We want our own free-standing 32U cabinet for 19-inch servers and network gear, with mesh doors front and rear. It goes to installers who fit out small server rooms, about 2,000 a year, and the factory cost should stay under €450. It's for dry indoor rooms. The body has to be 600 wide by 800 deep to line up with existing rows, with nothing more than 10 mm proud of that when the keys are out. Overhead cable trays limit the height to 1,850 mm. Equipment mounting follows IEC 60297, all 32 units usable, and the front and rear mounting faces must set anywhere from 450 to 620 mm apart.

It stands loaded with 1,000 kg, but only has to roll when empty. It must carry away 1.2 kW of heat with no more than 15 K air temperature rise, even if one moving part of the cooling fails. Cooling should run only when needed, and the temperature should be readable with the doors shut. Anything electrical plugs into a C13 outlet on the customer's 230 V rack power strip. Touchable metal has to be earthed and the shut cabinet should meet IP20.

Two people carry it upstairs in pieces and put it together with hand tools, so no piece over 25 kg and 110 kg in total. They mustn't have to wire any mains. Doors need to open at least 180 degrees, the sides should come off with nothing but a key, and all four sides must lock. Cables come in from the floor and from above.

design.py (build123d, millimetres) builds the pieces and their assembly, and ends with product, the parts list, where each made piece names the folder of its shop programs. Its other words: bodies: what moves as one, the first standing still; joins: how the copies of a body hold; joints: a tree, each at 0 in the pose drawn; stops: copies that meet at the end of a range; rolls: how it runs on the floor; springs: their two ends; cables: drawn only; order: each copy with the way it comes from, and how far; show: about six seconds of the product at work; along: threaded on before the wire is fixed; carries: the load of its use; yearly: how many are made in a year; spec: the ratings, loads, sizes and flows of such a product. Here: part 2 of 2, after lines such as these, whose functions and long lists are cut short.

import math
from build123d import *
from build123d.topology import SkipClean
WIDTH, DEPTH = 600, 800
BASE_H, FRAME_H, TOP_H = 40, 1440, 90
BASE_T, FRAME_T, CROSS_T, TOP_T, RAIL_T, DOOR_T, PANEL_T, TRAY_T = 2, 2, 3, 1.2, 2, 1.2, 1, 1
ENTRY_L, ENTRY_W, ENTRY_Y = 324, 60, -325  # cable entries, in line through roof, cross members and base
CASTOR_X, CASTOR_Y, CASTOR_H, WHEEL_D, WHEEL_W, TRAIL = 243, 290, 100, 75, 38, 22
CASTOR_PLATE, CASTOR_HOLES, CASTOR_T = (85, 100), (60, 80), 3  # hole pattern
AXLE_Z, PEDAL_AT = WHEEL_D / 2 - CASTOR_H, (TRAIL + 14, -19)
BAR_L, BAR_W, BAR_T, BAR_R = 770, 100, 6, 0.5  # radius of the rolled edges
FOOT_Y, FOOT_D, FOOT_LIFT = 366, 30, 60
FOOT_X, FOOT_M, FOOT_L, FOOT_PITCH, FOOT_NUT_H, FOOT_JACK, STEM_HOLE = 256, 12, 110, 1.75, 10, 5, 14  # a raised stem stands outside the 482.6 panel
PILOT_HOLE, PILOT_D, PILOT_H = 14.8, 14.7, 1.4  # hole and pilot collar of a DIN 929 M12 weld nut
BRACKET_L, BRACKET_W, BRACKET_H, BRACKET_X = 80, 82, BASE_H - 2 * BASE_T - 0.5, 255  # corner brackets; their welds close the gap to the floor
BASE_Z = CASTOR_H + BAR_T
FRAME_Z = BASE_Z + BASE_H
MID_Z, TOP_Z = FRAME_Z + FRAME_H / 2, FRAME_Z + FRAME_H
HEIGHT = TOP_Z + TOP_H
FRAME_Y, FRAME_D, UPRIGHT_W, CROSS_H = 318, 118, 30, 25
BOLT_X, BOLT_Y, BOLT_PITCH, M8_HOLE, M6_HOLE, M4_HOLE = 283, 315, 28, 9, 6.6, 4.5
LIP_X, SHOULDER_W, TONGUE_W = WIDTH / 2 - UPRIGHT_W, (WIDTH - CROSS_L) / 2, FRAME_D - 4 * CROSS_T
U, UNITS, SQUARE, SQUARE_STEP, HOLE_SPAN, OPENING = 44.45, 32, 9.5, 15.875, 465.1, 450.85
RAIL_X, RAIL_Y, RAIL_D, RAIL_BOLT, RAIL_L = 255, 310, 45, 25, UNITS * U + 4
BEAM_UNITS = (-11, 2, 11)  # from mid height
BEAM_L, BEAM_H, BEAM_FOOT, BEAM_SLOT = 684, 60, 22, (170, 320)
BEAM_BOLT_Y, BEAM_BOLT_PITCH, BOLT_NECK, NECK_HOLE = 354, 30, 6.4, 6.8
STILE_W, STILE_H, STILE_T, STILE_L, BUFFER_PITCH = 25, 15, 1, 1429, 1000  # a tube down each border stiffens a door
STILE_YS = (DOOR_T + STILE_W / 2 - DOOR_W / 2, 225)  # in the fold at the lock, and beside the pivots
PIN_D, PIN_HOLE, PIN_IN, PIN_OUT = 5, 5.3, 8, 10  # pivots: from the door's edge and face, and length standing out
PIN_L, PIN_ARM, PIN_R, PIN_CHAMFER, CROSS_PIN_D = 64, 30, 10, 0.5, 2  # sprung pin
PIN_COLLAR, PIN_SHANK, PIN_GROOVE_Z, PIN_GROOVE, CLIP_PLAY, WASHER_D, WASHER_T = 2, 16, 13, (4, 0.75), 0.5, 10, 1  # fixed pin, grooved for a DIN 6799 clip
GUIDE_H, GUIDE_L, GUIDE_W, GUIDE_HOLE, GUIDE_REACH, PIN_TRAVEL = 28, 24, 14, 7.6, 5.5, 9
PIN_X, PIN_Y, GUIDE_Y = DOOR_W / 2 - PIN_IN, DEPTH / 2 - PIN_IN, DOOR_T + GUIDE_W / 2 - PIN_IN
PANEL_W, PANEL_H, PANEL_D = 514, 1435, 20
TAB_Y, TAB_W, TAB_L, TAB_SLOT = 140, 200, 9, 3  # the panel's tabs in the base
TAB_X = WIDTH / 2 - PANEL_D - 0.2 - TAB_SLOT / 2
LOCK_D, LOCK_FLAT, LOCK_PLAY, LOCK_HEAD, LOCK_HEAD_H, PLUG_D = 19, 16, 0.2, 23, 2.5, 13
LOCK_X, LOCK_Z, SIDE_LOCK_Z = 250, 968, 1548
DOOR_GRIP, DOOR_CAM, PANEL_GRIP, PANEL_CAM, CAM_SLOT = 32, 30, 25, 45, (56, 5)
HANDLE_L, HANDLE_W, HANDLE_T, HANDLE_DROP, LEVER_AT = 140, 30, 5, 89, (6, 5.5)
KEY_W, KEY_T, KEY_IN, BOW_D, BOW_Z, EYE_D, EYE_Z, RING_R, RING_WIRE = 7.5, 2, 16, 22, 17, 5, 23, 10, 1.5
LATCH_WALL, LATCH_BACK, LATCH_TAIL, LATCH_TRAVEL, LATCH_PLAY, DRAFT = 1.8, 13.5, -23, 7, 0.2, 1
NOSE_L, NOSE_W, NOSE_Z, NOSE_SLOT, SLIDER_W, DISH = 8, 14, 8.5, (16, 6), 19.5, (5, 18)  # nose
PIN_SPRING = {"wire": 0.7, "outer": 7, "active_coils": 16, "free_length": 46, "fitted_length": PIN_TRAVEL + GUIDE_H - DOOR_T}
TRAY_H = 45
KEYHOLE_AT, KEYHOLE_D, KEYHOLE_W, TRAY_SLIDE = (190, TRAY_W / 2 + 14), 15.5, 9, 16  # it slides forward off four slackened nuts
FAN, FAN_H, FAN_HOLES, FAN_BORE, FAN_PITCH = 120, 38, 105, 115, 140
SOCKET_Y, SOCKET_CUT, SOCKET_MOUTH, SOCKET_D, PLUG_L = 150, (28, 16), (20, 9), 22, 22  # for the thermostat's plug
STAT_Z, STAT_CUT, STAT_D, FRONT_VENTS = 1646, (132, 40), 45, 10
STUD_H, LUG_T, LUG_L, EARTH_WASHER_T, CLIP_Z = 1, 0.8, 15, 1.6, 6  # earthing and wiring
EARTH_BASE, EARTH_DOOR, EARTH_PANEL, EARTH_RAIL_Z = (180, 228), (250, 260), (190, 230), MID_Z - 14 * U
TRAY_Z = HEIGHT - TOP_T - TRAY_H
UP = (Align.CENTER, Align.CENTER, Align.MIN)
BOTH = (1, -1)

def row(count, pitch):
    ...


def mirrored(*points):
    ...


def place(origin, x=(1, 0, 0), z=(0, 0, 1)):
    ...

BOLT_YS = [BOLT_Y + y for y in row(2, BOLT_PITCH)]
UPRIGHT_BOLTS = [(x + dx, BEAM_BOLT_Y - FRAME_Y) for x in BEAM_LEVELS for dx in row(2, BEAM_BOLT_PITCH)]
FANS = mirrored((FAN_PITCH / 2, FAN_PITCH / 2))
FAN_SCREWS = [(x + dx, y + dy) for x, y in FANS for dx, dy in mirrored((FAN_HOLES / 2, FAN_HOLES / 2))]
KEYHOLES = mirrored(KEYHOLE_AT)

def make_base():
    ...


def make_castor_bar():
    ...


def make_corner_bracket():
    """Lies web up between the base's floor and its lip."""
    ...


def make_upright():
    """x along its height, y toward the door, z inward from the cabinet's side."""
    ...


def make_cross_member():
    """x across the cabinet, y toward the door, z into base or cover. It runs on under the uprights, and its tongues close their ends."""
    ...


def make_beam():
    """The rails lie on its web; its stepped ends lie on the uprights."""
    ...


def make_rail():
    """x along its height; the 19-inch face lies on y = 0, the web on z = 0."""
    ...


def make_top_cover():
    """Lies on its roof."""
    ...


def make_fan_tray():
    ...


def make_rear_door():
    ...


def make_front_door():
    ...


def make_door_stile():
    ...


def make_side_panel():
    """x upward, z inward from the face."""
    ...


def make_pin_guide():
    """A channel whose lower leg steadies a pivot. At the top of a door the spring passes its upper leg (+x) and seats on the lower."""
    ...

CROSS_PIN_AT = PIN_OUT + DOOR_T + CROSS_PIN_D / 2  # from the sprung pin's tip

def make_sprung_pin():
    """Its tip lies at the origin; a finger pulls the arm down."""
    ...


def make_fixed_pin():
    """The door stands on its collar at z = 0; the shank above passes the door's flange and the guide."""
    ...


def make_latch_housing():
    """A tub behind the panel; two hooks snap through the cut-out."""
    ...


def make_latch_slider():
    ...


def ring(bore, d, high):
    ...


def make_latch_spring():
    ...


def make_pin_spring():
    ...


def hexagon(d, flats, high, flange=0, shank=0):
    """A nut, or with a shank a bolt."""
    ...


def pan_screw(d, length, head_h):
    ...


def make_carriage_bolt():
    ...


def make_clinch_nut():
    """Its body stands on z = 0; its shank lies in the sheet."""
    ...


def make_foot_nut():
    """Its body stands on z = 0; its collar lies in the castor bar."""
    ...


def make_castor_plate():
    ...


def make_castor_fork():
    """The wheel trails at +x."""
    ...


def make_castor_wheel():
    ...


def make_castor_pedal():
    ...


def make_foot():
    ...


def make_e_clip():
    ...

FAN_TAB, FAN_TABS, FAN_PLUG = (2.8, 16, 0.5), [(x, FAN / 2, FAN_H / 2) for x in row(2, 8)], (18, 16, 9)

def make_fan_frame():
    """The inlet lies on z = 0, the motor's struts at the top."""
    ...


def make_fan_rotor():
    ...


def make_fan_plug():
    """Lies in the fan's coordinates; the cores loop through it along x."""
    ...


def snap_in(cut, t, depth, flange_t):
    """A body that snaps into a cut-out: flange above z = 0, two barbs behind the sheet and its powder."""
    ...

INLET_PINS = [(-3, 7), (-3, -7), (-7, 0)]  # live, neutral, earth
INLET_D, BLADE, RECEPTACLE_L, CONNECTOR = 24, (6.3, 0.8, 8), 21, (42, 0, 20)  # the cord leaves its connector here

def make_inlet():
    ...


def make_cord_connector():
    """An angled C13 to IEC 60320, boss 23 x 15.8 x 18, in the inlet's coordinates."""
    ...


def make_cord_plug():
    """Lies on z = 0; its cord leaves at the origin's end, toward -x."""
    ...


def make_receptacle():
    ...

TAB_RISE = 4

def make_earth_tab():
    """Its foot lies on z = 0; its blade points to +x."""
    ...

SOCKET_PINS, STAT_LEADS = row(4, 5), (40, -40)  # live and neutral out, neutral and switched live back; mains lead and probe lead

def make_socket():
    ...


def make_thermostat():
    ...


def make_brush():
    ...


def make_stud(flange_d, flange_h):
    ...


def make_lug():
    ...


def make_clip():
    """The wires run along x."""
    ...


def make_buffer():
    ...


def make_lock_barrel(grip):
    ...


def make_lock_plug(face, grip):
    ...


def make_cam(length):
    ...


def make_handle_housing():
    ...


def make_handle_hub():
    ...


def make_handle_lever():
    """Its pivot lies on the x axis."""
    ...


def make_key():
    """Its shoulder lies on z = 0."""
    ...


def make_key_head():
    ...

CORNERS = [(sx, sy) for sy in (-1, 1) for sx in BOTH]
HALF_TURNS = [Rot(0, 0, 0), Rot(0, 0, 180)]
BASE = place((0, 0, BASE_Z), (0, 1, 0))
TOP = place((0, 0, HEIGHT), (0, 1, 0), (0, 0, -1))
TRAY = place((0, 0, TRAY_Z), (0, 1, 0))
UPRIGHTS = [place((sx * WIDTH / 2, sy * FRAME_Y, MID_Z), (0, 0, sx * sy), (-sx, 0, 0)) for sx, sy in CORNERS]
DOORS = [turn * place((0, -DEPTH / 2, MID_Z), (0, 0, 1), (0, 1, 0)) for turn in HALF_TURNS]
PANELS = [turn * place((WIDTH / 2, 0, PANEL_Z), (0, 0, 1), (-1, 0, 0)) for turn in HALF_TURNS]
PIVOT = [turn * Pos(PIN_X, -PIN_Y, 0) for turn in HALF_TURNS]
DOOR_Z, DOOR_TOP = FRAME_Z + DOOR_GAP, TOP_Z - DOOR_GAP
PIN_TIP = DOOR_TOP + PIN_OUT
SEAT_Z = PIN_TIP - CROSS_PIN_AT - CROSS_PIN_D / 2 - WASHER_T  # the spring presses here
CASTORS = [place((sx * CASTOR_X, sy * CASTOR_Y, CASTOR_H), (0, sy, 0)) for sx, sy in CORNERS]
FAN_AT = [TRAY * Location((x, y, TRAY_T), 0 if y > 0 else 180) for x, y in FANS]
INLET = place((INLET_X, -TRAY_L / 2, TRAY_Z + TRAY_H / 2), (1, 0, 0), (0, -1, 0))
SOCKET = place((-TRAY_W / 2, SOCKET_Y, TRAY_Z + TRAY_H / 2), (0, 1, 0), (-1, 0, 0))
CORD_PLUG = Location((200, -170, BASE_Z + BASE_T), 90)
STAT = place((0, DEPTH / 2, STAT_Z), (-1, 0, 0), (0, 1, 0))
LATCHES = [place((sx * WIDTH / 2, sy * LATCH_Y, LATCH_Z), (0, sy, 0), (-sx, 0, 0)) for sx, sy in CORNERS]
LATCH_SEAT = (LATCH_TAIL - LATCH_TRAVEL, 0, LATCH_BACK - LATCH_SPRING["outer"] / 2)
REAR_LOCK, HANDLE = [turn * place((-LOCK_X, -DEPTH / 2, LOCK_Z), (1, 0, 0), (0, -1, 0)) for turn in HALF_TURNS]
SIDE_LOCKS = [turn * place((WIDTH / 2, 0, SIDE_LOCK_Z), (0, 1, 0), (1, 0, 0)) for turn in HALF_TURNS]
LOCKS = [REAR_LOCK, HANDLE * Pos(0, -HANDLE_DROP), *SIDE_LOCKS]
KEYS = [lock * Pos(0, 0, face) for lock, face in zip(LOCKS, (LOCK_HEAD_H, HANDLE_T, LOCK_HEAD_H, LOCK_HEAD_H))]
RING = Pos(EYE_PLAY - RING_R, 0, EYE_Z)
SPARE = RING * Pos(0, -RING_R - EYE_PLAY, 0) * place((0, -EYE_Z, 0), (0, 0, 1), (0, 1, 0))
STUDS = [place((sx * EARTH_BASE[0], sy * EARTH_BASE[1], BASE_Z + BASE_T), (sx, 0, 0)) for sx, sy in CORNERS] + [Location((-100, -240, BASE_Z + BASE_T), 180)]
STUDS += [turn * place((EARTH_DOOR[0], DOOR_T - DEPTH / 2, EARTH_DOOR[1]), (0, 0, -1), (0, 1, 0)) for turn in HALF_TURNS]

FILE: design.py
STUDS += [place((sx * RAIL_X, sy * (RAIL_Y - RAIL_BOLT), EARTH_RAIL_Z), (0, 0, -1), (sx, 0, 0)) for sx, sy in CORNERS]
STUDS += [Location((x, y, TRAY_Z + TRAY_T), -90) for x, y in ((165, -130), (0, 165))] + [place((-245, -190, HEIGHT - TOP_T), (0, -1, 0), (0, 0, -1))]
TWO_LUGS = (0, 1, 2, 3, 12)

LUGS = [stud * Pos(0, 0, STUD_H) for stud in STUDS] + [STUDS[k] * Location((0, 0, STUD_H + LUG_T), 60 if k in (0, 3) else -60) for k in TWO_LUGS]
EARTH_WASHERS = [stud * Pos(0, 0, STUD_H + LUG_T * (2 if k in TWO_LUGS else 1)) for k, stud in enumerate(STUDS)]
EARTH_TABS = [turn * place((WIDTH / 2 - PANEL_T, *EARTH_PANEL), (0, 0, -1), (-1, 0, 0)) for turn in HALF_TURNS]
# Cable clips: beside the doors' lower pivots, down both rear uprights, in the base under the panels, in the tray, and under it for the probe
CLIPS = [turn * place((LIP_X, -BEAM_BOLT_Y, 220), (0, 1, 0), (-1, 0, 0)) for turn in HALF_TURNS]
CLIPS += [place((x, FRAME_T - FRAME_Y - FRAME_D / 2, z), (0, 0, -1), (0, 1, 0)) for x in (289, -289) for z in (1430, LOCK_Z, 290)]  # the middle one keeps the lead off the cam
CLIPS += [turn * Location((215, 170, BASE_Z + BASE_T), 90) for turn in HALF_TURNS]
CLIPS += [Location((x, y, TRAY_Z + TRAY_T), angle) for x, y, angle in ((0, -185, 180), (-175, -100, 90))] + [place((0, 160, TRAY_Z), (0, 1, 0), (0, 0, -1))]
PROBE, PROBE_L = CLIPS[-1] * Location((0, 0, CLIP_Z), (0, 90, 0)), 30
RECEPTACLES = [INLET * Pos(x, y, -INLET_D) for x, y in INLET_PINS] + [at * place((0, 0, TAB_RISE), (0, 1, 0), (-1, 0, 0)) for at in EARTH_TABS]

if __name__ == "__main__":
    bar, bracket, upright, cross, beam, rail = make_castor_bar(), make_corner_bracket(), make_upright(), make_cross_member(), make_beam(), make_rail()
    panel, housing, slider, latch_spring = make_side_panel(), make_latch_housing(), make_latch_slider(), make_latch_spring()
    stile, guide, sprung_pin, fixed_pin, pin_spring = make_door_stile(), make_pin_guide(), make_sprung_pin(), make_fixed_pin(), make_pin_spring()
    plate, fork, wheel, pedal, foot = make_castor_plate(), make_castor_fork(), make_castor_wheel(), make_castor_pedal(), make_foot()
    fan, rotor, tray_stud, buffer = make_fan_frame(), make_fan_rotor(), make_stud(7.5, 0.7), make_buffer()
    key, key_head, key_ring = make_key(), make_key_head(), Torus(RING_R, RING_WIRE / 2)
    side_barrel, side_plug = make_lock_barrel(PANEL_GRIP), make_lock_plug(LOCK_HEAD_H, PANEL_GRIP)
    bolt8, bolt6 = hexagon(8, 13, 8.1, 18, 20), hexagon(6, 10, 6.6, 14.2, 12)
    rail_bolt, screw4, fan_plug, receptacle, clip = make_carriage_bolt(), pan_screw(4, 45, 3.1), make_fan_plug(), make_receptacle(), make_clip()
    weld_nut, foot_nut, jam_nut, lock_nut = hexagon(8, 13, 10, 22.5), make_foot_nut(), hexagon(FOOT_M, 18, 6), hexagon(LOCK_D, 22, 3)
    nut6, nut4, earth_nut, tray_nut = hexagon(6, 10, 6, 14.2), hexagon(4, 7, 4.6, 10), hexagon(6, 10, 5.2), hexagon(6, 10, 6.8, 14)
    washer, cross_pin, e_clip = ring(PIN_HOLE, WASHER_D, WASHER_T), Cylinder(CROSS_PIN_D / 2, 10), make_e_clip()
    earth_stud, lug, earth_washer, earth_tab = make_stud(14, STUD_H), make_lug(), ring(6.1, 11.8, EARTH_WASHER_T), make_earth_tab()
    door_cam, side_cam, clinch_nut = make_cam(DOOR_CAM), make_cam(PANEL_CAM), make_clinch_nut()
    flip = Rot(180, 0, 0)
    frame_bolts = [(sx * BOLT_X, sy * y) for sx, sy in CORNERS for y in BOLT_YS]
    rail_bolts = [place((sx * RAIL_X, sy * (RAIL_Y - RAIL_BOLT), MID_Z + k * U), (0, 0, 1), (-sx, 0, 0)) for sx, sy in CORNERS for k in BEAM_UNITS]
    beam_bolts = [place((sx * LIP_X, sy * BEAM_BOLT_Y, MID_Z + k * U + z), (0, 0, 1), (-sx, 0, 0)) for sx, sy in CORNERS for k in BEAM_UNITS for z in row(2, BEAM_BOLT_PITCH)]
    castor_bolts = [at * Pos(x / 2, y / 2) for at in CASTORS for x, y in mirrored(CASTOR_HOLES)]
    tray_studs = [TRAY * Pos(x, y, TRAY_H) * flip for x, y in KEYHOLES]
    guide_zs = (SEAT_Z - PIN_TRAVEL - GUIDE_H / 2, DOOR_Z + PIN_GROOVE_Z - CLIP_PLAY - DOOR_T + GUIDE_H / 2)
    feet = [Pos(sx * FOOT_X, sy * FOOT_Y) for sx, sy in CORNERS]
    assembly = Compound(children=[
        BASE * make_base(),  # Base-1
        *[place((sx * CASTOR_X, 0, CASTOR_H), (0, sx, 0)) * bar for sx in BOTH],  # Castor bar
        *[place((sx * BRACKET_X, sy * BOLT_Y, FRAME_Z - BASE_T), (sx, 0, 0), (0, 0, -1)) * bracket for sx, sy in CORNERS],  # Corner bracket
        *[Pos(x, y, FRAME_Z - 2 * BASE_T) * flip * weld_nut for x, y in frame_bolts],  # Weld nut
        *[Pos(x, y, TOP_Z + TOP_T) * weld_nut for x, y in frame_bolts],  # Weld nut
        *[at * Pos(0, 0, BAR_T + BASE_T) * weld_nut for at in castor_bolts],  # Castor nut
        *[at * Pos(0, 0, CASTOR_H) * flip * foot_nut for at in feet],  # Foot nut
        *[at * plate for at in CASTORS],  # Castor plate
        *[at * fork for at in CASTORS],  # Castor fork
        *[at * Location((TRAIL, 0, AXLE_Z), (90, 0, 0)) * wheel for at in CASTORS],  # Castor wheel
        *[at * Pos(PEDAL_AT[0], 0, PEDAL_AT[1]) * pedal for at in CASTORS],  # Castor pedal
        *[at * Pos(0, 0, -CASTOR_T) * flip * bolt8 for at in castor_bolts],  # Castor bolt
        *[at * Pos(0, 0, FOOT_LIFT) * foot for at in feet],  # Levelling foot
        *[at * Pos(0, 0, CASTOR_H - FOOT_NUT_H) * flip * jam_nut for at in feet],  # Jam nut
        *[at * upright for at in UPRIGHTS],  # Upright
        *[place((0, sy * FRAME_Y, MID_Z - s * (FRAME_H / 2 - CROSS_T)), (-s * sy, 0, 0), (0, 0, -s)) * cross for sy in (-1, 1) for s in BOTH],  # Cross member
        *[Pos(x, y, FRAME_Z + CROSS_T) * bolt8 for x, y in frame_bolts],  # Frame bolt
        *[Pos(x, y, TOP_Z - CROSS_T) * flip * bolt8 for x, y in frame_bolts],  # Frame bolt
        *[place((sx * RAIL_X, 0, MID_Z + k * U), (0, 1, 0), (sx, 0, 0)) * beam for sx in BOTH for k in BEAM_UNITS],  # Depth beam
        *[at * Pos(0, 0, RAIL_T) * bolt6 for at in beam_bolts],  # Beam bolt
        *[at * Pos(x, y, UPRIGHT_W - FRAME_T) * flip * clinch_nut for at in UPRIGHTS for x, y in UPRIGHT_BOLTS],  # Beam nut
        *[place((sx * RAIL_X, sy * RAIL_Y, MID_Z), (0, 0, sx * sy), (-sx, 0, 0)) * rail for sx, sy in CORNERS],  # Mounting rail
        *[at * Pos(0, 0, -RAIL_T) * flip * rail_bolt for at in rail_bolts],  # Rail bolt
        *[at * Pos(0, 0, RAIL_T) * nut6 for at in rail_bolts],  # Rail nut
        TRAY * make_fan_tray(),  # Fan tray-1
        *[at * tray_stud for at in tray_studs],  # Tray stud
        *[at * Pos(0, 0, TRAY_T) * tray_nut for at in tray_studs],  # Tray nut
        *[at * fan for at in FAN_AT],  # Fan frame
        *[at * rotor for at in FAN_AT],  # Fan rotor
        *[at * fan_plug for at in FAN_AT],  # Fan plug
        *[TRAY * Pos(x, y, TRAY_T + FAN_H) * screw4 for x, y in FAN_SCREWS],  # Fan screw
        *[TRAY * Pos(x, y) * flip * nut4 for x, y in FAN_SCREWS],  # Fan nut
        INLET * make_inlet(),  # Mains inlet-1
        INLET * make_cord_connector(),  # Cord connector-1

        CORD_PLUG * make_cord_plug(),  # Cord plug-1
        SOCKET * make_socket(),  # Tray socket-1
        SOCKET * Pos(0, 0, 2) * snap_in(SOCKET_MOUTH, 2, 14, PLUG_L),  # Thermostat plug-1
        PROBE * Cylinder(3.5, PROBE_L),  # Temperature probe-1
        *[at * receptacle for at in RECEPTACLES],  # Receptacle
        TOP * make_top_cover(),  # Top cover-1
        Pos(0, ENTRY_Y, HEIGHT) * make_brush(),  # Cable brush-1
        STAT * make_thermostat(),  # Thermostat-1
        STAT * Pos(0, 6, 1) * Box(90, 22, 0.8, align=UP),  # Thermostat display-1
        DOORS[0] * make_rear_door(),  # Rear door-1
        DOORS[1] * make_front_door(),  # Front door-1
        *[at * Pos(0, y, DOOR_T + STILE_H / 2) * stile for at in DOORS for y in STILE_YS],  # Door stile
        *[at * place((GUIDE_REACH - GUIDE_L, GUIDE_Y, z), (0, 0, 1), (1, 0, 0)) * guide for at in PIVOT for z in guide_zs],  # Pin guide
        *[at * Pos(0, 0, PIN_TIP) * sprung_pin for at in PIVOT],  # Sprung pin
        *[at * Location((0, 0, PIN_TIP - CROSS_PIN_AT), (0, 90, 0)) * cross_pin for at in PIVOT],  # Cross pin
        *[at * Pos(0, 0, SEAT_Z) * washer for at in PIVOT],  # Spring washer
        *[at * Pos(0, 0, SEAT_Z - PIN_SPRING["fitted_length"]) * pin_spring for at in PIVOT],  # Pin spring
        *[at * Pos(0, 0, DOOR_Z) * fixed_pin for at in PIVOT],  # Fixed pin
        *[at * Location((0, 0, DOOR_Z + PIN_GROOVE_Z), -90) * e_clip for at in PIVOT],  # Pin clip
        *[at * Pos(0, 0, FRAME_Z) * washer for at in PIVOT],  # Pivot washer
        *[at * Pos(x, STILE_YS[0], DOOR_T + STILE_H) * buffer for at in DOORS for x in row(2, BUFFER_PITCH)],  # Door buffer
        REAR_LOCK * make_lock_barrel(DOOR_GRIP),  # Door lock barrel-1
        REAR_LOCK * make_lock_plug(LOCK_HEAD_H, DOOR_GRIP),  # Door lock plug-1
        REAR_LOCK * Location((0, 0, -DOOR_GRIP - 0.2), 180) * door_cam,  # Door lock cam-1
        HANDLE * make_handle_housing(),  # Handle housing-1
        HANDLE * make_handle_hub(),  # Handle hub-1
        HANDLE * Location((0, 0, -DOOR_GRIP - 0.2), 180) * door_cam,  # Handle cam-1
        HANDLE * Pos(0, *LEVER_AT) * make_handle_lever(),  # Handle lever-1
        LOCKS[1] * make_lock_plug(HANDLE_T, PANEL_GRIP),  # Handle plug-1
        *[at * panel for at in PANELS],  # Side panel
        *[at * side_barrel for at in SIDE_LOCKS],  # Panel lock barrel
        *[at * side_plug for at in SIDE_LOCKS],  # Panel lock plug
        *[at * Pos(0, 0, -PANEL_GRIP - 0.2) * side_cam for at in SIDE_LOCKS],  # Panel lock cam
        *[at * Pos(0, 0, -t) * flip * lock_nut for at, t in zip([*LOCKS, HANDLE], (DOOR_T, DOOR_T, PANEL_T, PANEL_T, DOOR_T))],  # Lock nut
        *[at * housing for at in LATCHES],  # Latch housing
        *[at * slider for at in LATCHES],  # Latch slider
        *[at * Location(LATCH_SEAT, (0, 90, 0)) * latch_spring for at in LATCHES],  # Latch spring
        *[at * key for at in KEYS + [at * SPARE for at in KEYS]],  # Key
        *[at * key_head for at in KEYS + [at * SPARE for at in KEYS]],  # Key head
        *[at * RING * key_ring for at in KEYS],  # Key ring
        *[at * earth_stud for at in STUDS],  # Earth stud
        *[at * lug for at in LUGS],  # Earth lug
        *[at * earth_washer for at in EARTH_WASHERS],  # Earth washer
        *[at * Pos(0, 0, EARTH_WASHER_T) * earth_nut for at in EARTH_WASHERS],  # Earth nut
        *[at * earth_tab for at in EARTH_TABS],  # Earth tab
        *[at * clip for at in CLIPS],  # Cable clip
    ])


def n(piece, *numbers):
    return [f"{piece}-{k}" for k in numbers]


def run(piece, count, group=1):
    """The names of one of several equal groups of copies."""
    return n(piece, *range(count * (group - 1) + 1, count * group + 1))


def spot(at, *p):
    return [round(v, 3) for v in (at * Pos(*p or (0, 0, 0))).position]


def way(at, *v):
    return [round(a - b, 3) for a, b in zip(spot(at, *v), spot(at))]


def joint(name, kind, on, at, axis, span=None, **more):
    return {"name": name, "type": kind, "on": on, "moves": name, "at": spot(at), "axis": way(at, *axis), **({"range": span} if span else {}), **more}


def put(copies, source, travel=40):
    return {"put": copies if isinstance(copies, list) else [copies], "from": list(source), "travel": travel}


def lead_in(copies, *path, **more):
    """The moves run from the place outward."""
    return {"put": copies if isinstance(copies, list) else [copies], "path": [list(move) for move in path], **more}


def made(folder, material="steel DC01", finish="#4b4c4e paint"):
    return {"folder": folder, "material": material, "finish": finish}


def bought(name, material, finish, grams, *threads):
    """A thread is male or not, diameter, pitch, and from z to z."""
    return {"bought": name, "material": material, "finish": finish, "grams": grams,
            "threads": [{"male": m, "d": d, "pitch": p, "from": [0, 0, a], "to": [0, 0, b]} for m, d, p, a, b in threads]}


def swing(reach, side, clear):
    """Degrees that a face `clear` from a pivot turns until it meets a corner `reach` ahead and `side` aside."""
    return math.degrees(math.acos(clear / math.hypot(reach, side)) - math.atan2(side, reach))


CORNER_R = 2 * FRAME_T
DOOR_SWING = round(180 + swing(PIN_Y - FRAME_Y - FRAME_D / 2 + CORNER_R, WIDTH / 2 - CORNER_R - PIN_X, PIN_IN + CORNER_R), 1)
TILT_X = WIDTH / 2 - 2 * PANEL_T
PANEL_TILT = round(swing(TILT_X - TAB_X + TAB_SLOT / 2, BASE_T, PANEL_D), 1)
FOOT_TURNS = (FOOT_LIFT + FOOT_JACK) / FOOT_PITCH * 360  # the last turns lift the wheels off the floor
CASTOR = "heavy swivel castor with brake, 75 x 38 nylon, plate 100 x 85, 350 kg"  # the rated load is a standing one, on the feet
AXIAL_FAN = "mains axial fan 120 x 120 x 38, 230 V 20 W, 160 m3/h 94 CFM 85 Pa"
THERMOSTAT = "snap-in fan thermostat with LCD and timer, shut case with sheathed leads, 230 V 5 W, relay 3 A"
DOOR_LOCK, PANEL_LOCK, SWING_HANDLE = "cam lock 19 x 32, cam 30, keyed alike", "cam lock 19 x 25, cam 45, keyed alike", "swing handle lock 140 x 30, cam 30"
KEY = "wafer lock key with plastic head"
WELD_NUT = bought("hexagon weld nut with flange M8, ISO 21670", "mild steel S235", "steel", 11, (False, 8, 1.25, 0, 10))
NUT6 = bought("serrated flange nut M6, class 8, zinc plated, DIN 6923", "steel, class 8", "zinc steel", 3.8, (False, 6, 1, 0, 6))
HANDLE_UNIT = bought(SWING_HANDLE, "zinc die-cast", "#2a2a2c paint", 110, (True, LOCK_D, 1, 0, -DOOR_GRIP))
HANDLE_UNIT["threads"].append({**HANDLE_UNIT["threads"][0], "from": [0, -HANDLE_DROP, 0], "to": [0, -HANDLE_DROP, -PANEL_GRIP]})


def flange_bolt(d, pitch, length, grams):
    """Its teeth lock it, and bite through the powder to bond the piece under it."""
    return bought(f"serrated hex flange bolt M{d} x {length}, class 8.8, zinc plated, DIN 6921", "steel, class 8.8", "zinc steel", grams, (True, d, pitch, -2 * pitch, -length))


pieces = {
    "Base": made("base"), "Corner bracket": made("corner_bracket"), "Castor bar": made("castor_bar", "mild steel S235"),
    "Upright": made("upright", "mild steel S235"), "Cross member": made("cross_member", "mild steel S235"),
    "Depth beam": made("depth_beam", "mild steel S235"), "Mounting rail": made("mounting_rail"),
    "Top cover": made("top_cover"), "Fan tray": made("fan_tray"), "Rear door": made("rear_door"), "Front door": made("front_door"),
    "Door stile": made("door_stile", "mild steel S235"), "Side panel": made("side_panel"), "Pin guide": made("pin_guide"),
    "Sprung pin": made("sprung_pin", "steel C45", "zinc steel"), "Fixed pin": made("fixed_pin", "free-cutting steel 11SMnPb30", "zinc steel"),
    "Pin spring": made("pin_spring", "stainless steel 304", "stainless steel"), "Latch spring": made("latch_spring", "stainless steel 304", "stainless steel"),
    "Latch housing": made("latch_housing", "ABS", "#2a2a2c plastic"), "Latch slider": made("latch_slider", "acetal (POM)", "#2a2a2c plastic"),
    "Castor plate": bought(CASTOR, "zinc steel", "zinc steel", 240), "Castor fork": bought(CASTOR, "zinc steel", "zinc steel", 260),
    "Castor wheel": bought(CASTOR, "PA6", "#2a2a2c plastic", 150), "Castor pedal": bought(CASTOR, "zinc steel", "black paint", 35),
    "Levelling foot": bought("steel levelling foot M12 x 90, base 30, 500 kg", "zinc steel", "zinc steel", 130, (True, FOOT_M, FOOT_PITCH, 18, FOOT_L)),
    "Weld nut": WELD_NUT, "Castor nut": WELD_NUT, "Jam nut": {"bought": "ISO4035 M12"},
    "Foot nut": bought("hexagon weld nut M12, DIN 929", "mild steel S235", "steel", 14, (False, FOOT_M, FOOT_PITCH, -PILOT_H, FOOT_NUT_H)),  # the load presses it onto the bar
    "Castor bolt": flange_bolt(8, 1.25, 20, 17), "Frame bolt": flange_bolt(8, 1.25, 20, 17), "Beam bolt": flange_bolt(6, 1, 12, 7),
    "Rail bolt": bought("cup head bolt with short square neck M6 x 12, class 8.8, ISO 8678", "steel, class 8.8", "zinc steel", 6, (True, 6, 1, -3.5, -12)),
    "Beam nut": {"bought": "CLINCH M6"}, "Rail nut": NUT6, "Fan screw": {"bought": "ISO7045 M4x45"},
    "Tray stud": bought("weld stud M6 x 12, ISO 13918 PT, steel 4.8, copper plated", "mild steel S235", "copper plated steel", 2.3, (True, 6, 1, 2, 12)),
    "Tray nut": bought("combi nut M6 with captive toothed contact washer 14, class 8, zinc plated", "steel, class 8", "zinc steel", 3.6, (False, 6, 1, 1.6, 6.8)),
    "Fan nut": bought("serrated flange nut M4, class 8, zinc plated", "steel, class 8", "zinc steel", 1.5, (False, 4, 0.7, 0, 4.6)),
    "Fan plug": bought("moulded two-pole plug of a daisy-chain cord, for tabs 2.8 x 0.5", "PVC", "black plastic", 4),
    "Fan frame": bought(AXIAL_FAN, "die-cast aluminium", "black paint", 341), "Fan rotor": bought(AXIAL_FAN, "steel hub with pa6 blades", "dark grey plastic", 209),
    "Mains inlet": bought("fused mains inlet IEC 60320 C14, 250 V 10 A, fuse T1A, snap-in", "PA6 V0", "black plastic", 17),
    "Cord connector": bought("angled locking C13 connector of a 2 m cord H05VV-F 3G0.75, holds 100 N", "PVC", "black plastic", 35),
    "Cord plug": bought("moulded C14 plug of that cord, for the rack's power strip", "PVC", "black plastic", 30),
    "Tray socket": bought("snap-in panel socket, 4 poles, touch-proof, 250 V 6 A", "PA6 V0", "black plastic", 9),
    "Thermostat plug": bought("latching plug with cord grip, 4 poles, 250 V 6 A", "PA6 V0", "black plastic", 9),
    "Temperature probe": bought("NTC probe 7 x 30, double insulated, on its lead", "ABS", "black plastic", 3),
    "Receptacle": bought("fully insulated push-on receptacle 6.3 x 0.8", "brass in a nylon sleeve", "red plastic", 1),
    "Thermostat": bought(THERMOSTAT, "ABS V0", "black plastic", 170), "Thermostat display": bought(THERMOSTAT, "glass", "#2f7fd8, lit", 4),
    "Cable brush": bought("snap-in brush cable entry 324 x 60", "PA6", "black plastic", 90),
    "Cross pin": bought("slotted spring pin ISO 8752 2 x 10", "spring steel", "blackened steel", 0.2),
    "Spring washer": {"bought": "ISO7089 M5"}, "Pivot washer": {"bought": "NYLON M5"}, "Pin clip": {"bought": "DIN6799 4"},
    "Door buffer": bought("self-adhesive rubber buffer 16 x 7", "rubber", "black rubber", 1.3),
    "Door lock barrel": bought(DOOR_LOCK, "zinc die-cast", "chrome", 30, (True, LOCK_D, 1, 0, -DOOR_GRIP)), "Door lock plug": bought(DOOR_LOCK, "zinc die-cast", "chrome", 36),
    "Panel lock barrel": bought(PANEL_LOCK, "zinc die-cast", "chrome", 25, (True, LOCK_D, 1, 0, -PANEL_GRIP)), "Panel lock plug": bought(PANEL_LOCK, "zinc die-cast", "chrome", 32),
    "Handle housing": HANDLE_UNIT, "Handle hub": bought(SWING_HANDLE, "zinc die-cast", "#2a2a2c paint", 42),
    "Handle lever": bought(SWING_HANDLE, "zinc die-cast", "#2a2a2c paint", 48), "Handle plug": bought(SWING_HANDLE, "zinc die-cast", "chrome", 22),
    "Door lock cam": bought(DOOR_LOCK, "zinc steel", "zinc steel", 9), "Panel lock cam": bought(PANEL_LOCK, "zinc steel", "zinc steel", 12),
    "Handle cam": bought(SWING_HANDLE, "zinc steel", "zinc steel", 9),
    "Lock nut": bought("cam lock nut M19 x 1", "zinc steel", "zinc steel", 3.2, (False, LOCK_D, 1, 0, 3)),
    "Key": bought(KEY, "brass, nickel-plated", "nickel", 4), "Key head": bought(KEY, "ABS", "black plastic", 2),
    "Key ring": bought("split key ring 22", "spring steel", "nickel", 1),
    "Earth stud": bought("earthing weld stud M6 x 12 with wide flange 14, steel 4.8, tin plated", "mild steel S235", "tin", 3.4, (True, 6, 1, 2, 12)),  # the whole lug bears on the flange
    "Earth tab": bought("weld-on earth tab 6.3 x 0.8", "steel DC01", "nickel", 0.9),
    "Earth lug": bought("crimp ring terminal M6, bare, 1.5-2.5 mm2", "copper, tinned", "tin", 1.1),
    "Earth washer": bought("spring lock washer M6, DIN 127 B, 6.1 x 11.8 x 1.6", "spring steel", "zinc steel", 0.9), "Earth nut": {"bought": "ISO4032 M6"},
    "Cable clip": bought("self-adhesive cable clip 19 x 12, for 7 mm", "PA6 V0", "black plastic", 0.8),
}

X, Y, Z = (1, 0, 0), (0, 1, 0), (0, 0, 1)
ABOVE, BELOW = Z, (0, 0, -1)
DOOR_NAMES, PANEL_NAMES, RAIL_NAMES = ("rear door", "front door"), ("right panel", "left panel"), ("rear rails", "front rails")
LOCK_NAMES, PLUGS = ("rear lock", "front lock", "right lock", "left lock"), ["Door lock plug-1", "Handle plug-1", *n("Panel lock plug", 1, 2)]
BARRELS = ["Door lock barrel-1", "Handle housing-1", *n("Panel lock barrel", 1, 2)]
SHEETS = ["Rear door-1", "Front door-1", *n("Side panel", 1, 2)]
EARTH_STACK = ("stud", "lug", "washer", "nut")
bodies, joints, joins, stops, springs, cables = {"frame": ["Base-1"]}, [], [], [], [], []

# Stitch welds; weld nuts are projection welded, studs welded with a stud gun
joins += [[copy, "Base-1", "weld"] for copy in run("Castor bar", 2) + run("Corner bracket", 4)]
joins += [["Base-1", nut, "weld"] for nut in run("Castor nut", 16)] + [[f"Castor bar-{k % 2 + 1}", f"Foot nut-{k + 1}", "weld"] for k in range(4)]
joins += [[f"Corner bracket-{k // 2 + 1}" if k < 8 else "Top cover-1", f"Weld nut-{k + 1}", "weld"] for k in range(16)]
joins += [[u, c, "weld"] for k in (1, 2) for u in run("Upright", 2, k) for c in run("Cross member", 2, k)]
joins += [[sheet, stud, "weld"] for stud, sheet in zip(run("Earth stud", 14), ["Base-1"] * 5 + SHEETS[:2] + run("Mounting rail", 4) + ["Fan tray-1"] * 2 + ["Top cover-1"])]
joins += [["Top cover-1", stud, "weld"] for stud in run("Tray stud", 4)] + [[f"Side panel-{k}", f"Earth tab-{k}", "weld"] for k in (1, 2)]
joins += [[sheet, clip, "glue"] for clip, sheet in zip(run("Cable clip", 13), n("Upright", 1, 4, 1, 1, 1, 2, 2, 2) + ["Base-1"] * 2 + ["Fan tray-1"] * 3)]
# The beams' nuts are clinched on a bar slid into the upright, before welding; every hole has one, so a frame stands either way up
joins += [[f"Upright-{k}", nut, "press"] for k in range(1, 5) for nut in run("Beam nut", len(UPRIGHT_BOLTS), k)]
# Connectors are pushed on by hand and grip by their own springs
joins += [[copy, tabs, "press"] for copy, tabs in zip(["Cord connector-1", *run("Receptacle", 5), *run("Fan plug", 4)], ["Mains inlet-1"] * 4 + run("Earth tab", 2) + run("Fan frame", 4))]
joins += [["Mains inlet-1", "Fan tray-1", "snap"], ["Tray socket-1", "Fan tray-1", "snap"], ["Thermostat plug-1", "Tray socket-1", "snap"],
          ["Thermostat-1", "Top cover-1", "snap"], ["Cable brush-1", "Top cover-1", "snap"], ["Temperature probe-1", "Cable clip-13", "clamp"], ["Cord plug-1", "Base-1", "rests"]]

# At 0 the doors' locks are shut and the panels' open. A key comes out only from a shut lock, and its ring and spare key hang loose
for k, (name, sheet) in enumerate(zip(DOOR_NAMES + PANEL_NAMES, SHEETS), 1):
    bodies[name] = [sheet, BARRELS[k - 1], f"Lock nut-{k}", *([f"Earth {piece}-{k + 5}" for piece in EARTH_STACK] if k < 3 else [f"Earth tab-{k - 2}", f"Receptacle-{k + 1}"])]
    lock, key_name = LOCK_NAMES[k - 1], f"key {k}"
    bodies[lock], bodies[key_name] = [PLUGS[k - 1]], [*n("Key", k, k + 4), *n("Key head", k, k + 4), f"Key ring-{k}"]
    joins += [[f"Key ring-{k}", head, "linked"] for head in n("Key head", k, k + 4)]
    joints += [joint(lock, "hinge", name, LOCKS[k - 1], Z, [0, 90], holds_by=[PLUGS[k - 1], BARRELS[k - 1]]),
               joint(key_name, "slide", lock, KEYS[k - 1], Z, [0, KEY_IN + 2], comes_out=True)]

bodies["front door"].append("Lock nut-5")
for lock, cam in (("rear lock", "Door lock cam-1"), ("right lock", "Panel lock cam-1"), ("left lock", "Panel lock cam-2")):
    bodies[lock].append(cam)
bodies["handle"], bodies["lever"] = ["Handle hub-1", "Handle cam-1"], ["Handle lever-1"]
joints += [joint("handle", "hinge", "front door", HANDLE, Z, [0, 90], after={"front lock": 90, "lever": 30}, holds_by=["Handle hub-1", "Handle housing-1"]),
           joint("lever", "hinge", "handle", HANDLE * Pos(0, *LEVER_AT), (-1, 0, 0), [0, 30], after={"front lock": 90}, holds_by="hand")]

for k, (name, at, unlocked) in enumerate(zip(DOOR_NAMES, PIVOT, ({"rear lock": 90}, {"front lock": 90, "lever": 30, "handle": 90})), 1):
    pin = f"{name} pin"
    bodies[name] += [f"{piece}-{k}" for piece in ("Fixed pin", "Pin clip", "Pin spring")] + run("Door stile", 2, k) + run("Pin guide", 2, k) + run("Door buffer", 2, k)
    bodies[pin] = [f"{piece}-{k}" for piece in ("Sprung pin", "Cross pin", "Spring washer")]
    joins += [[copy, SHEETS[k - 1], "weld"] for copy in run("Door stile", 2, k) + run("Pin guide", 2, k)] + [[f"Cross pin-{k}", f"Sprung pin-{k}", "press"]]
    joins += [[f"Door stile-{2 * k - 1}", copy, "glue"] for copy in run("Door buffer", 2, k)]
    joints += [joint(name, "hinge", "frame", at * Pos(0, 0, DOOR_Z), Z, [0, DOOR_SWING], after=unlocked),
               joint(pin, "slide", name, at * Pos(0, 0, SEAT_Z), BELOW, [0, PIN_TRAVEL])]
    stops += [{"joint": name, "at": DOOR_SWING, "between": [SHEETS[k - 1], f"Upright-{3 * k - 2}"]},
              {"joint": pin, "at": 0, "between": [f"Cross pin-{k}", SHEETS[k - 1]]},
              {"joint": pin, "at": PIN_TRAVEL, "between": [f"Spring washer-{k}", f"Pin guide-{2 * k - 1}"]}]
    springs += [{"copy": f"Pin spring-{k}", "from": [name, spot(at, 0, 0, SEAT_Z - PIN_SPRING["fitted_length"])], "to": [pin, spot(at, 0, 0, SEAT_Z)]}]

for k, (name, turn) in enumerate(zip(PANEL_NAMES, HALF_TURNS), 1):  # a panel has no hinge: it tilts on its tabs, and is then lifted out
    free = {f"latch {k}": LATCH_TRAVEL, f"latch {k + 2}": LATCH_TRAVEL}
    joints += [joint(name, "hinge", "frame", turn * Pos(TILT_X, 0, FRAME_Z), Y, [0, PANEL_TILT], after=free, holds_by="hand")]
    stops += [{"joint": name, "at": 0, "between": [f"Side panel-{k}", f"Upright-{k}"]}, {"joint": name, "at": PANEL_TILT, "between": [f"Side panel-{k}", "Base-1"]}]

for k, (sx, sy) in enumerate(CORNERS, 1):
    side, latch, castor, stem = (k - 1) % 2, LATCHES[k - 1], CASTORS[k - 1], Pos(sx * FOOT_X, sy * FOOT_Y, CASTOR_H - FOOT_NUT_H)
    bodies[PANEL_NAMES[side]] += [f"Latch housing-{k}", f"Latch spring-{k}"]
    bodies |= {f"latch {k}": [f"Latch slider-{k}"], f"fan {k}": [f"Fan rotor-{k}"], f"swivel {k}": [f"Castor fork-{k}"], f"wheel {k}": [f"Castor wheel-{k}"],
               f"brake {k}": [f"Castor pedal-{k}"], f"foot {k}": [f"Levelling foot-{k}"], f"jam nut {k}": [f"Jam nut-{k}"]}
    joins += [[f"Latch housing-{k}", SHEETS[side + 2], "snap"]]
    joints += [joint(f"latch {k}", "slide", PANEL_NAMES[side], latch, (-1, 0, 0), [0, LATCH_TRAVEL]),
               joint(f"fan {k}", "hinge", "frame", FAN_AT[k - 1], Z),
               joint(f"swivel {k}", "hinge", "frame", castor, Z),
               joint(f"wheel {k}", "hinge", f"swivel {k}", castor * Pos(TRAIL, 0, AXLE_Z), Y),
               joint(f"brake {k}", "hinge", f"swivel {k}", castor * Pos(PEDAL_AT[0], 0, PEDAL_AT[1]), Y, [0, 15], holds_by=[f"Castor pedal-{k}", f"Castor fork-{k}"]),
               joint(f"foot {k}", "screw", "frame", stem, BELOW, [0, FOOT_TURNS], pitch=FOOT_PITCH),
               joint(f"jam nut {k}", "screw", f"foot {k}", stem, ABOVE, [0, FOOT_TURNS], pitch=FOOT_PITCH, after={f"foot {k}": FOOT_TURNS})]
    stops += [{"joint": f"latch {k}", "at": 0, "between": [f"Latch slider-{k}", SHEETS[side + 2]]},
              {"joint": f"latch {k}", "at": LATCH_TRAVEL, "between": [f"Latch slider-{k}", f"Latch housing-{k}"]}]
    springs += [{"copy": f"Latch spring-{k}", "from": [PANEL_NAMES[side], spot(latch, *LATCH_SEAT)], "to": [f"latch {k}", spot(latch, DISH[0] - LATCH_WALL, *LATCH_SEAT[1:])]}]

# Three nuts, reached from inside, clamp a rail. Each rail slides by itself; here a pair moves as one
for k, (name, sy) in enumerate(zip(RAIL_NAMES, (-1, 1)), 1):
    bodies[name] = run("Mounting rail", 2, k) + run("Rail bolt", 6, k) + run("Rail nut", 6, k) + [f"Earth {piece}-{2 * k + j}" for piece in EARTH_STACK for j in (6, 7)]
    joints += [joint(name, "slide", "frame", Pos(0, sy * RAIL_Y, MID_Z), (0, sy, 0), [y - RAIL_Y + RAIL_BOLT for y in BEAM_SLOT],
                     holds_by=[f"Mounting rail-{2 * k - 1}", "Depth beam-1"])]
    stops += [{"joint": name, "at": end, "between": [f"Rail bolt-{6 * k - 5}", "Depth beam-1"]} for end in joints[-1]["range"]]


def lead(finish, d, *ends):
    cables.append({"d": d, "finish": finish, "through": [list(end) for end in ends]})


def lug_end(k, body, sense):
    return body, spot(LUGS[k], LUG_L, 0, 2), way(LUGS[k], sense, 0, 0)


def gland(k):
    return "frame", spot(STAT, STAT_LEADS[k], 0, -STAT_D - 8), way(STAT, *BELOW)


def pole(k, sense):
    return "frame", spot(SOCKET, SOCKET_PINS[k], 0, -SOCKET_D), way(SOCKET, 0, 0, -sense)


def tab(k, body="frame"):
    return body, spot(RECEPTACLES[k], 0, 0, -RECEPTACLE_L), way(RECEPTACLES[k], *BELOW)


def fan_pole(k, side, z):
    """The cores enter a fan's plug on its +x side and go on from its -x side."""
    return "frame", spot(FAN_AT[k], side * FAN_PLUG[0] / 2, (FAN + FAN_PLUG[1]) / 2, FAN_H / 2 + z), way(FAN_AT[k], -1, 0, 0)


def clipped(k, aside=0):
    return "frame", spot(CLIPS[k], 0, aside, CLIP_Z), way(CLIPS[k], *X)


def down_upright(sx, first):
    """From the cover, between rail and panel, through three clips in a rear upright and into the base."""
    def via(x, y, z, dx, dy, dz):
        return "frame", [sx * x, y, z], (sx * dx, dy, dz)
    return [via(260, -232, TOP_Z, 0, 0, -1), via(268, -255, TOP_Z - 50, 0.3, -1, -1), via(288, -325, TOP_Z - 95, 0, -1, -0.5), *[clipped(first + k) for k in range(3)],
            via(288, -325, 215, 0, 1, -0.5), via(268, -262, 190, -0.3, 1, -1), via(255, -240, 135, -1, 0.3, -1)]


EARTH, SHEATH = "#9bb52a plastic", "black rubber"
for k, turn in enumerate(HALF_TURNS):  # a door's lead hangs in a loop, long enough for its whole swing; a panel's pulls off its tab
    lead(EARTH, 3, lug_end(k + 5, DOOR_NAMES[k], 1), (DOOR_NAMES[k], spot(turn, 250, -382, 185), way(turn, *Y)), clipped(k),
         ("frame", spot(turn, 264, -265, 175), way(turn, 0, 1, -1)), ("frame", spot(turn, 235, -235, 135), way(turn, -1, 0, -1)), lug_end(3 * k, "frame", -1))
    lead(EARTH, 3, tab(k + 3, PANEL_NAMES[k]), ("frame", spot(turn, 260, 120, 165), way(turn, -1, 0, 0)),
         ("frame", spot(turn, 220, 135, 130), way(turn, 0, 1, -1)), clipped(k + 8), lug_end(2 - k, "frame", -1))
for k, (sx, sy) in enumerate(CORNERS):  # each rail's lead has slack for its whole travel
    lead(EARTH, 3, lug_end(k + 7, RAIL_NAMES[k // 2], 1), ("frame", [sx * 260, sy * 200, 165], (0, -sy, -1)), ("frame", [sx * 225, sy * 190, 130], (-sx, 0, -0.5)), lug_end(k + 14, "frame", -1))
lead(EARTH, 3, lug_end(13, "frame", 1), *down_upright(-1, 5), ("frame", [-180, -248, 118], X), lug_end(4, "frame", -1))  # to the main earth stud, which also takes the building's
lead(SHEATH, 6.5, ("frame", spot(INLET, *CONNECTOR), X), *down_upright(1, 2), ("frame", spot(CORD_PLUG, 0, 0, 11), Y))  # its plug cuts the fan unit off
lead(SHEATH, 6, gland(0), ("frame", [-130, 300, STAT_Z], (-1, 0, 0)), ("frame", [-255, 210, STAT_Z], (0, -1, 0)), ("frame", spot(SOCKET, 0, 0, 2 + PLUG_L), X))
lead(SHEATH, 3, gland(1), ("frame", [20, 260, TRAY_Z - 10], (0, -1, 0)), ("frame", spot(PROBE, 0, 0, PROBE_L / 2), (0, -1, 0)))
lead(EARTH, 3, tab(2), lug_end(11, "frame", -1))
for k, (finish, z) in enumerate((("brown plastic", 2), ("blue plastic", -2))):  # through the inlet's fuse to the socket, and from there to four fans in parallel
    lead(finish, 2.5, tab(k), clipped(10, 3 * k - 1.5), clipped(11, 3 * k - 1.5), pole(k, -1))
    lead(finish, 1.7, pole(3 - k, 1), fan_pole(0, 1, z))
    lead(finish, 1.7, fan_pole(0, -1, z), fan_pole(2, 1, z))
    lead(finish, 1.7, fan_pole(2, -1, z), ("frame", [0, -155, TRAY_Z + FAN_H / 2 + z], X), fan_pole(3, 1, z))
    lead(finish, 1.7, fan_pole(3, -1, z), fan_pole(1, 1, z))
for at, (x, y) in zip(FAN_AT, FANS):  # each fan's frame is earthed, two to a lug
    lead(EARTH, 1.7, ("frame", spot(at, 0, -FAN / 2, FAN_H - 2), way(at, 0, -1, -1)), *[("frame", [0, on, TRAY_Z + 15], Y) for on in (x + 30, 135)], lug_end(12 if y < 0 else 18, "frame", -1))


def earthed(source, *studs, stack=EARTH_STACK):
    """The steps that fit these studs and what goes on them."""
    second = [len(STUDS) + j + 1 for j, k in enumerate(TWO_LUGS) if k + 1 in studs]
    return [put(n(f"Earth {piece}", *numbers), source) for piece in stack for numbers in (studs, second if piece == "lug" else ()) if numbers]


# Order of assembly: the maker welds, coats and fits out the groups, and wires and tests the cover with its fan unit; the buyer bolts the flat pack together
order = [{"group": f"bracket {k}", "steps": [{"put": [f"Corner bracket-{k}"]}, put(run("Weld nut", 2, k), BELOW)]} for k in range(1, 5)]
order += [{"group": "base", "steps": [{"put": ["Base-1"]}, put(run("Castor bar", 2), BELOW), put(run("Foot nut", 4), BELOW), put(run("Earth stud", 5), ABOVE),
                                      *[lead_in(run("Castor nut", 4, k), (0, 0, 15), (-100 * sx, 0, 0), (0, -40 * sy, 0), (0, 0, 100)) for k, (sx, sy) in enumerate(CORNERS, 1)],
                                      *[put(f"@bracket {k}", (-sx, 0, 0), 100) for k, (sx, sy) in enumerate(CORNERS, 1)]]}, {"put": ["@base"]}]
for k in range(1, 5):
    order += [put([f"Castor {part}-{k}" for part in ("plate", "fork", "wheel", "pedal")], BELOW), put(run("Castor bolt", 4, k), BELOW, 25),
              {"group": f"foot {k}", "steps": [{"put": [f"Levelling foot-{k}"]}, put(f"Jam nut-{k}", ABOVE, 120)]}, put(f"@foot {k}", BELOW, 110)]
REARWARD = (0, -DEPTH, 0)
order += [{"group": f"upright {k}", "steps": [{"put": [f"Upright-{k}"]}, lead_in(run("Beam nut", len(UPRIGHT_BOLTS), k), (2 * sx, 0, 0), (0, 0, FRAME_H))]} for k, (sx, sy) in enumerate(CORNERS, 1)]
for k in (1, 2):
    order += [{"group": f"frame {k}", "steps": [{"put": [f"@upright {2 * k - 1}"]}, put(run("Cross member", 2, k), (-1, 0, 0)), put(f"@upright {2 * k}", (-1, 0, 0))]},
              put(f"@frame {k}", ABOVE, 70)]
order += [lead_in(run("Frame bolt", 2, k), (0, 0, 50), (-100 * sx, 0, 0), (0, 200 * sy, 0)) for k, (sx, sy) in enumerate(CORNERS, 1)]
order += [lead_in(n("Cable clip", *range(first, first + 3)), (0, 60, 0), (-100 * sx, 0, 0), REARWARD) for sx, first in ((1, 3), (-1, 6))]
for k, sx in enumerate(BOTH, 1):
    order += [lead_in(copies, (-100 * sx, 0, 0), REARWARD) for copies in (n("Cable clip", k), run("Depth beam", 3, k), run("Beam bolt", 6, k) + run("Beam bolt", 6, k + 2))]
for k, (sx, sy) in enumerate(CORNERS, 1):
    order += [{"group": f"rail {k}", "steps": [{"put": [f"Mounting rail-{k}"]}, *earthed((sx, 0, 0), k + 7)]},
              lead_in(f"@rail {k}", (0, -150 * sy, 0), (-20 * sx, 0, 0), (0, 0, FRAME_H)),
              lead_in(run("Rail bolt", 3, k), (13 * sx, 0, 0), (0, -100 * sy, 0), (100 * sx, 0, 0)), lead_in(run("Rail nut", 3, k), (-100 * sx, 0, 0), REARWARD)]
order += [lead_in(step["put"], (0, 0, 150), REARWARD) for step in [put(n("Cable clip", 9, 10) + ["Cord plug-1"], ABOVE), *earthed(ABOVE, 1, 2, 3, 4, 5, stack=EARTH_STACK[1:])]]


def fittings(k, *first):
    """A door or panel: what is welded on before the powder and its earth lead, then the lock."""
    out, inward = way(LOCKS[k - 1], *Z), way(LOCKS[k - 1], *BELOW)
    return [{"put": [SHEETS[k - 1]]}, *first,
            put([BARRELS[k - 1], PLUGS[k - 1]] + ["Handle hub-1", "Handle lever-1"] * (k == 2), out), put(n("Lock nut", 2, 5) if k == 2 else f"Lock nut-{k}", inward)]


# A door is hung last, unlocked, cam on and sprung pin pulled down; here it goes in shut, before its cam and the cover
for k, (name, at, cam) in enumerate(zip(DOOR_NAMES, PIVOT, ("Door lock cam-1", "Handle cam-1")), 1):
    inward = way(at, *Y)
    welded = [put(run("Pin guide", 2, k), inward), put(f"Earth stud-{k + 5}", inward), put(run("Door stile", 2, k), inward)]
    steps = [put(f"Fixed pin-{k}", BELOW), put(f"Pin clip-{k}", inward), put(f"Spring washer-{k}", inward), put(f"Pin spring-{k}", ABOVE, 60),
             lead_in(f"Sprung pin-{k}", (0, 0, -PIN_L), way(at, 0, 40, 0)), lead_in(f"Cross pin-{k}", way(at, -30, 0, 0), way(at, 0, 40, 0)), put(run("Door buffer", 2, k), inward)]
    order += [{"group": name, "steps": fittings(k, *welded, *earthed(inward, k + 5, stack=EARTH_STACK[1:])) + steps}, lead_in(f"Pivot washer-{k}", (0, 0, 10), way(at, 0, -40, 0)),
              lead_in(f"@{name}", (0, 0, 15), way(at, 0, -60, 0)), lead_in(cam, way(at, 0, 1.4, 0), way(at, 100, 0, 0), way(at, 0, 200, 0), (0, 0, 700))]
order += [{"group": "fan unit", "steps": [{"put": ["Fan tray-1"]}, *earthed(ABOVE, 12, 13), put(n("Cable clip", 11, 12), ABOVE, 50), put("Cable clip-13", BELOW),
                                          *[put([f"Fan frame-{k}", f"Fan rotor-{k}"], ABOVE, 50) for k in range(1, 5)], put(run("Fan screw", 16), ABOVE, 55), put(run("Fan nut", 16), BELOW),
                                          *[lead_in(f"Fan plug-{k}", way(at, 0, 12, 0), (0, 0, 60)) for k, at in enumerate(FAN_AT, 1)],
                                          put("Mains inlet-1", (0, -1, 0)), lead_in(run("Receptacle", 3), (0, 15, 0), (0, 0, 60)), put("Cord connector-1", (0, -1, 0)),
                                          put("Tray socket-1", (-1, 0, 0)), put("Thermostat plug-1", (-1, 0, 0)), put("Temperature probe-1", Y, 100)]},
          {"group": "cover", "steps": [{"put": ["Top cover-1"]},
                                       *[lead_in(run("Weld nut", 2, k), (0, 0, 15), (-100 * sx, 0, 0), (0, 0, -100)) for k, (sx, sy) in enumerate(CORNERS, 5)],
                                       put(run("Tray stud", 4), BELOW, 100), *earthed(BELOW, 14), put("Cable brush-1", ABOVE), put(["Thermostat-1", "Thermostat display-1"], Y, 60),
                                       lead_in("@fan unit", (0, TRAY_SLIDE, 0), (0, 0, -100)), put(run("Tray nut", 4), BELOW, 100)]}, put("@cover", ABOVE, 100)]
order += [lead_in(run("Frame bolt", 2, k), (0, 0, -40), (-17 * sx, 0, 0), (0, -150 * sy, 0), (100 * sx, 0, 0)) for k, (sx, sy) in enumerate(CORNERS, 5)]
for k, (name, turn) in enumerate(zip(PANEL_NAMES, HALF_TURNS), 1):  # a panel is stood in the base's slots and tipped in until its latches spring out
    inward = way(turn, -1, 0, 0)
    steps = fittings(k + 2, put(f"Earth tab-{k}", inward), lead_in(f"Receptacle-{k + 3}", (0, 0, -15), way(turn, -40, 0, 0)))
    for j in (k, k + 2):
        steps += [lead_in(f"Latch slider-{j}", way(LATCHES[j - 1], -12, 0, 0), way(LATCHES[j - 1], 0, 0, 40)), put(f"Latch spring-{j}", inward), put(f"Latch housing-{j}", inward)]
    order += [{"group": name, "steps": steps + [put(f"Panel lock cam-{k}", inward)]},
              lead_in(f"@{name}", way(turn, 2.6, 0, 15), way(turn, 60, 0, 0), turn={"at": spot(turn, TILT_X, 0, FRAME_Z), "axis": way(turn, *Y), "angle": 10})]
for k, lock in enumerate(LOCKS, 1):
    order += [{"group": f"keys {k}", "steps": [{"put": n("Key", k) + n("Key head", k)}, put(n("Key", k + 4) + n("Key head", k + 4), BELOW), {"put": [f"Key ring-{k}"], "in_place": "threaded"}]},
              put(f"@keys {k}", way(lock, *Z))]

product = {
    "name": "Free-standing 32U rack cabinet with mesh doors", "yearly": 2000,
    "pieces": pieces, "bodies": bodies, "joins": joins, "joints": joints, "stops": stops, "springs": springs, "cables": cables, "order": order,
    "rolls": {"along": Y, "wheels": [[f"wheel {k}", f"Castor wheel-{k}"] for k in range(1, 5)]},
    "carries": [{"on": run("Mounting rail", 4), "newtons": 11772}],
    "show": [{"light": True, "seconds": 0.3}, {"move": {"rear lock": 90, "latch 1": LATCH_TRAVEL, "latch 3": LATCH_TRAVEL}, "seconds": 0.7},
             {"move": {"rear door": 125, "right panel": 12}, "seconds": 1.6}, {"move": {f"fan {k}": 1440 for k in range(1, 5)}, "seconds": 1.2, "steady": True},
             {"move": {"rear door": 0, "right panel": 0}, "seconds": 1.6}, {"move": {"rear lock": 0, "right lock": 90, "latch 1": 0, "latch 3": 0}, "seconds": 0.6}],
    "spec": {"size": [None, None, HEIGHT], "grams": 91000, "rated_kg": 1200, "volts": 230, "watts": 85, "ip": 20,
             "mates": [["Mounting rail-1", "rack 19 posts"], ["Fan tray-1", "fan 120 seat"], ["Mains inlet-1", "C14"]],
             "air": {"in": [0, 1, 0], "watts": 1500, "rise": 15}},
}
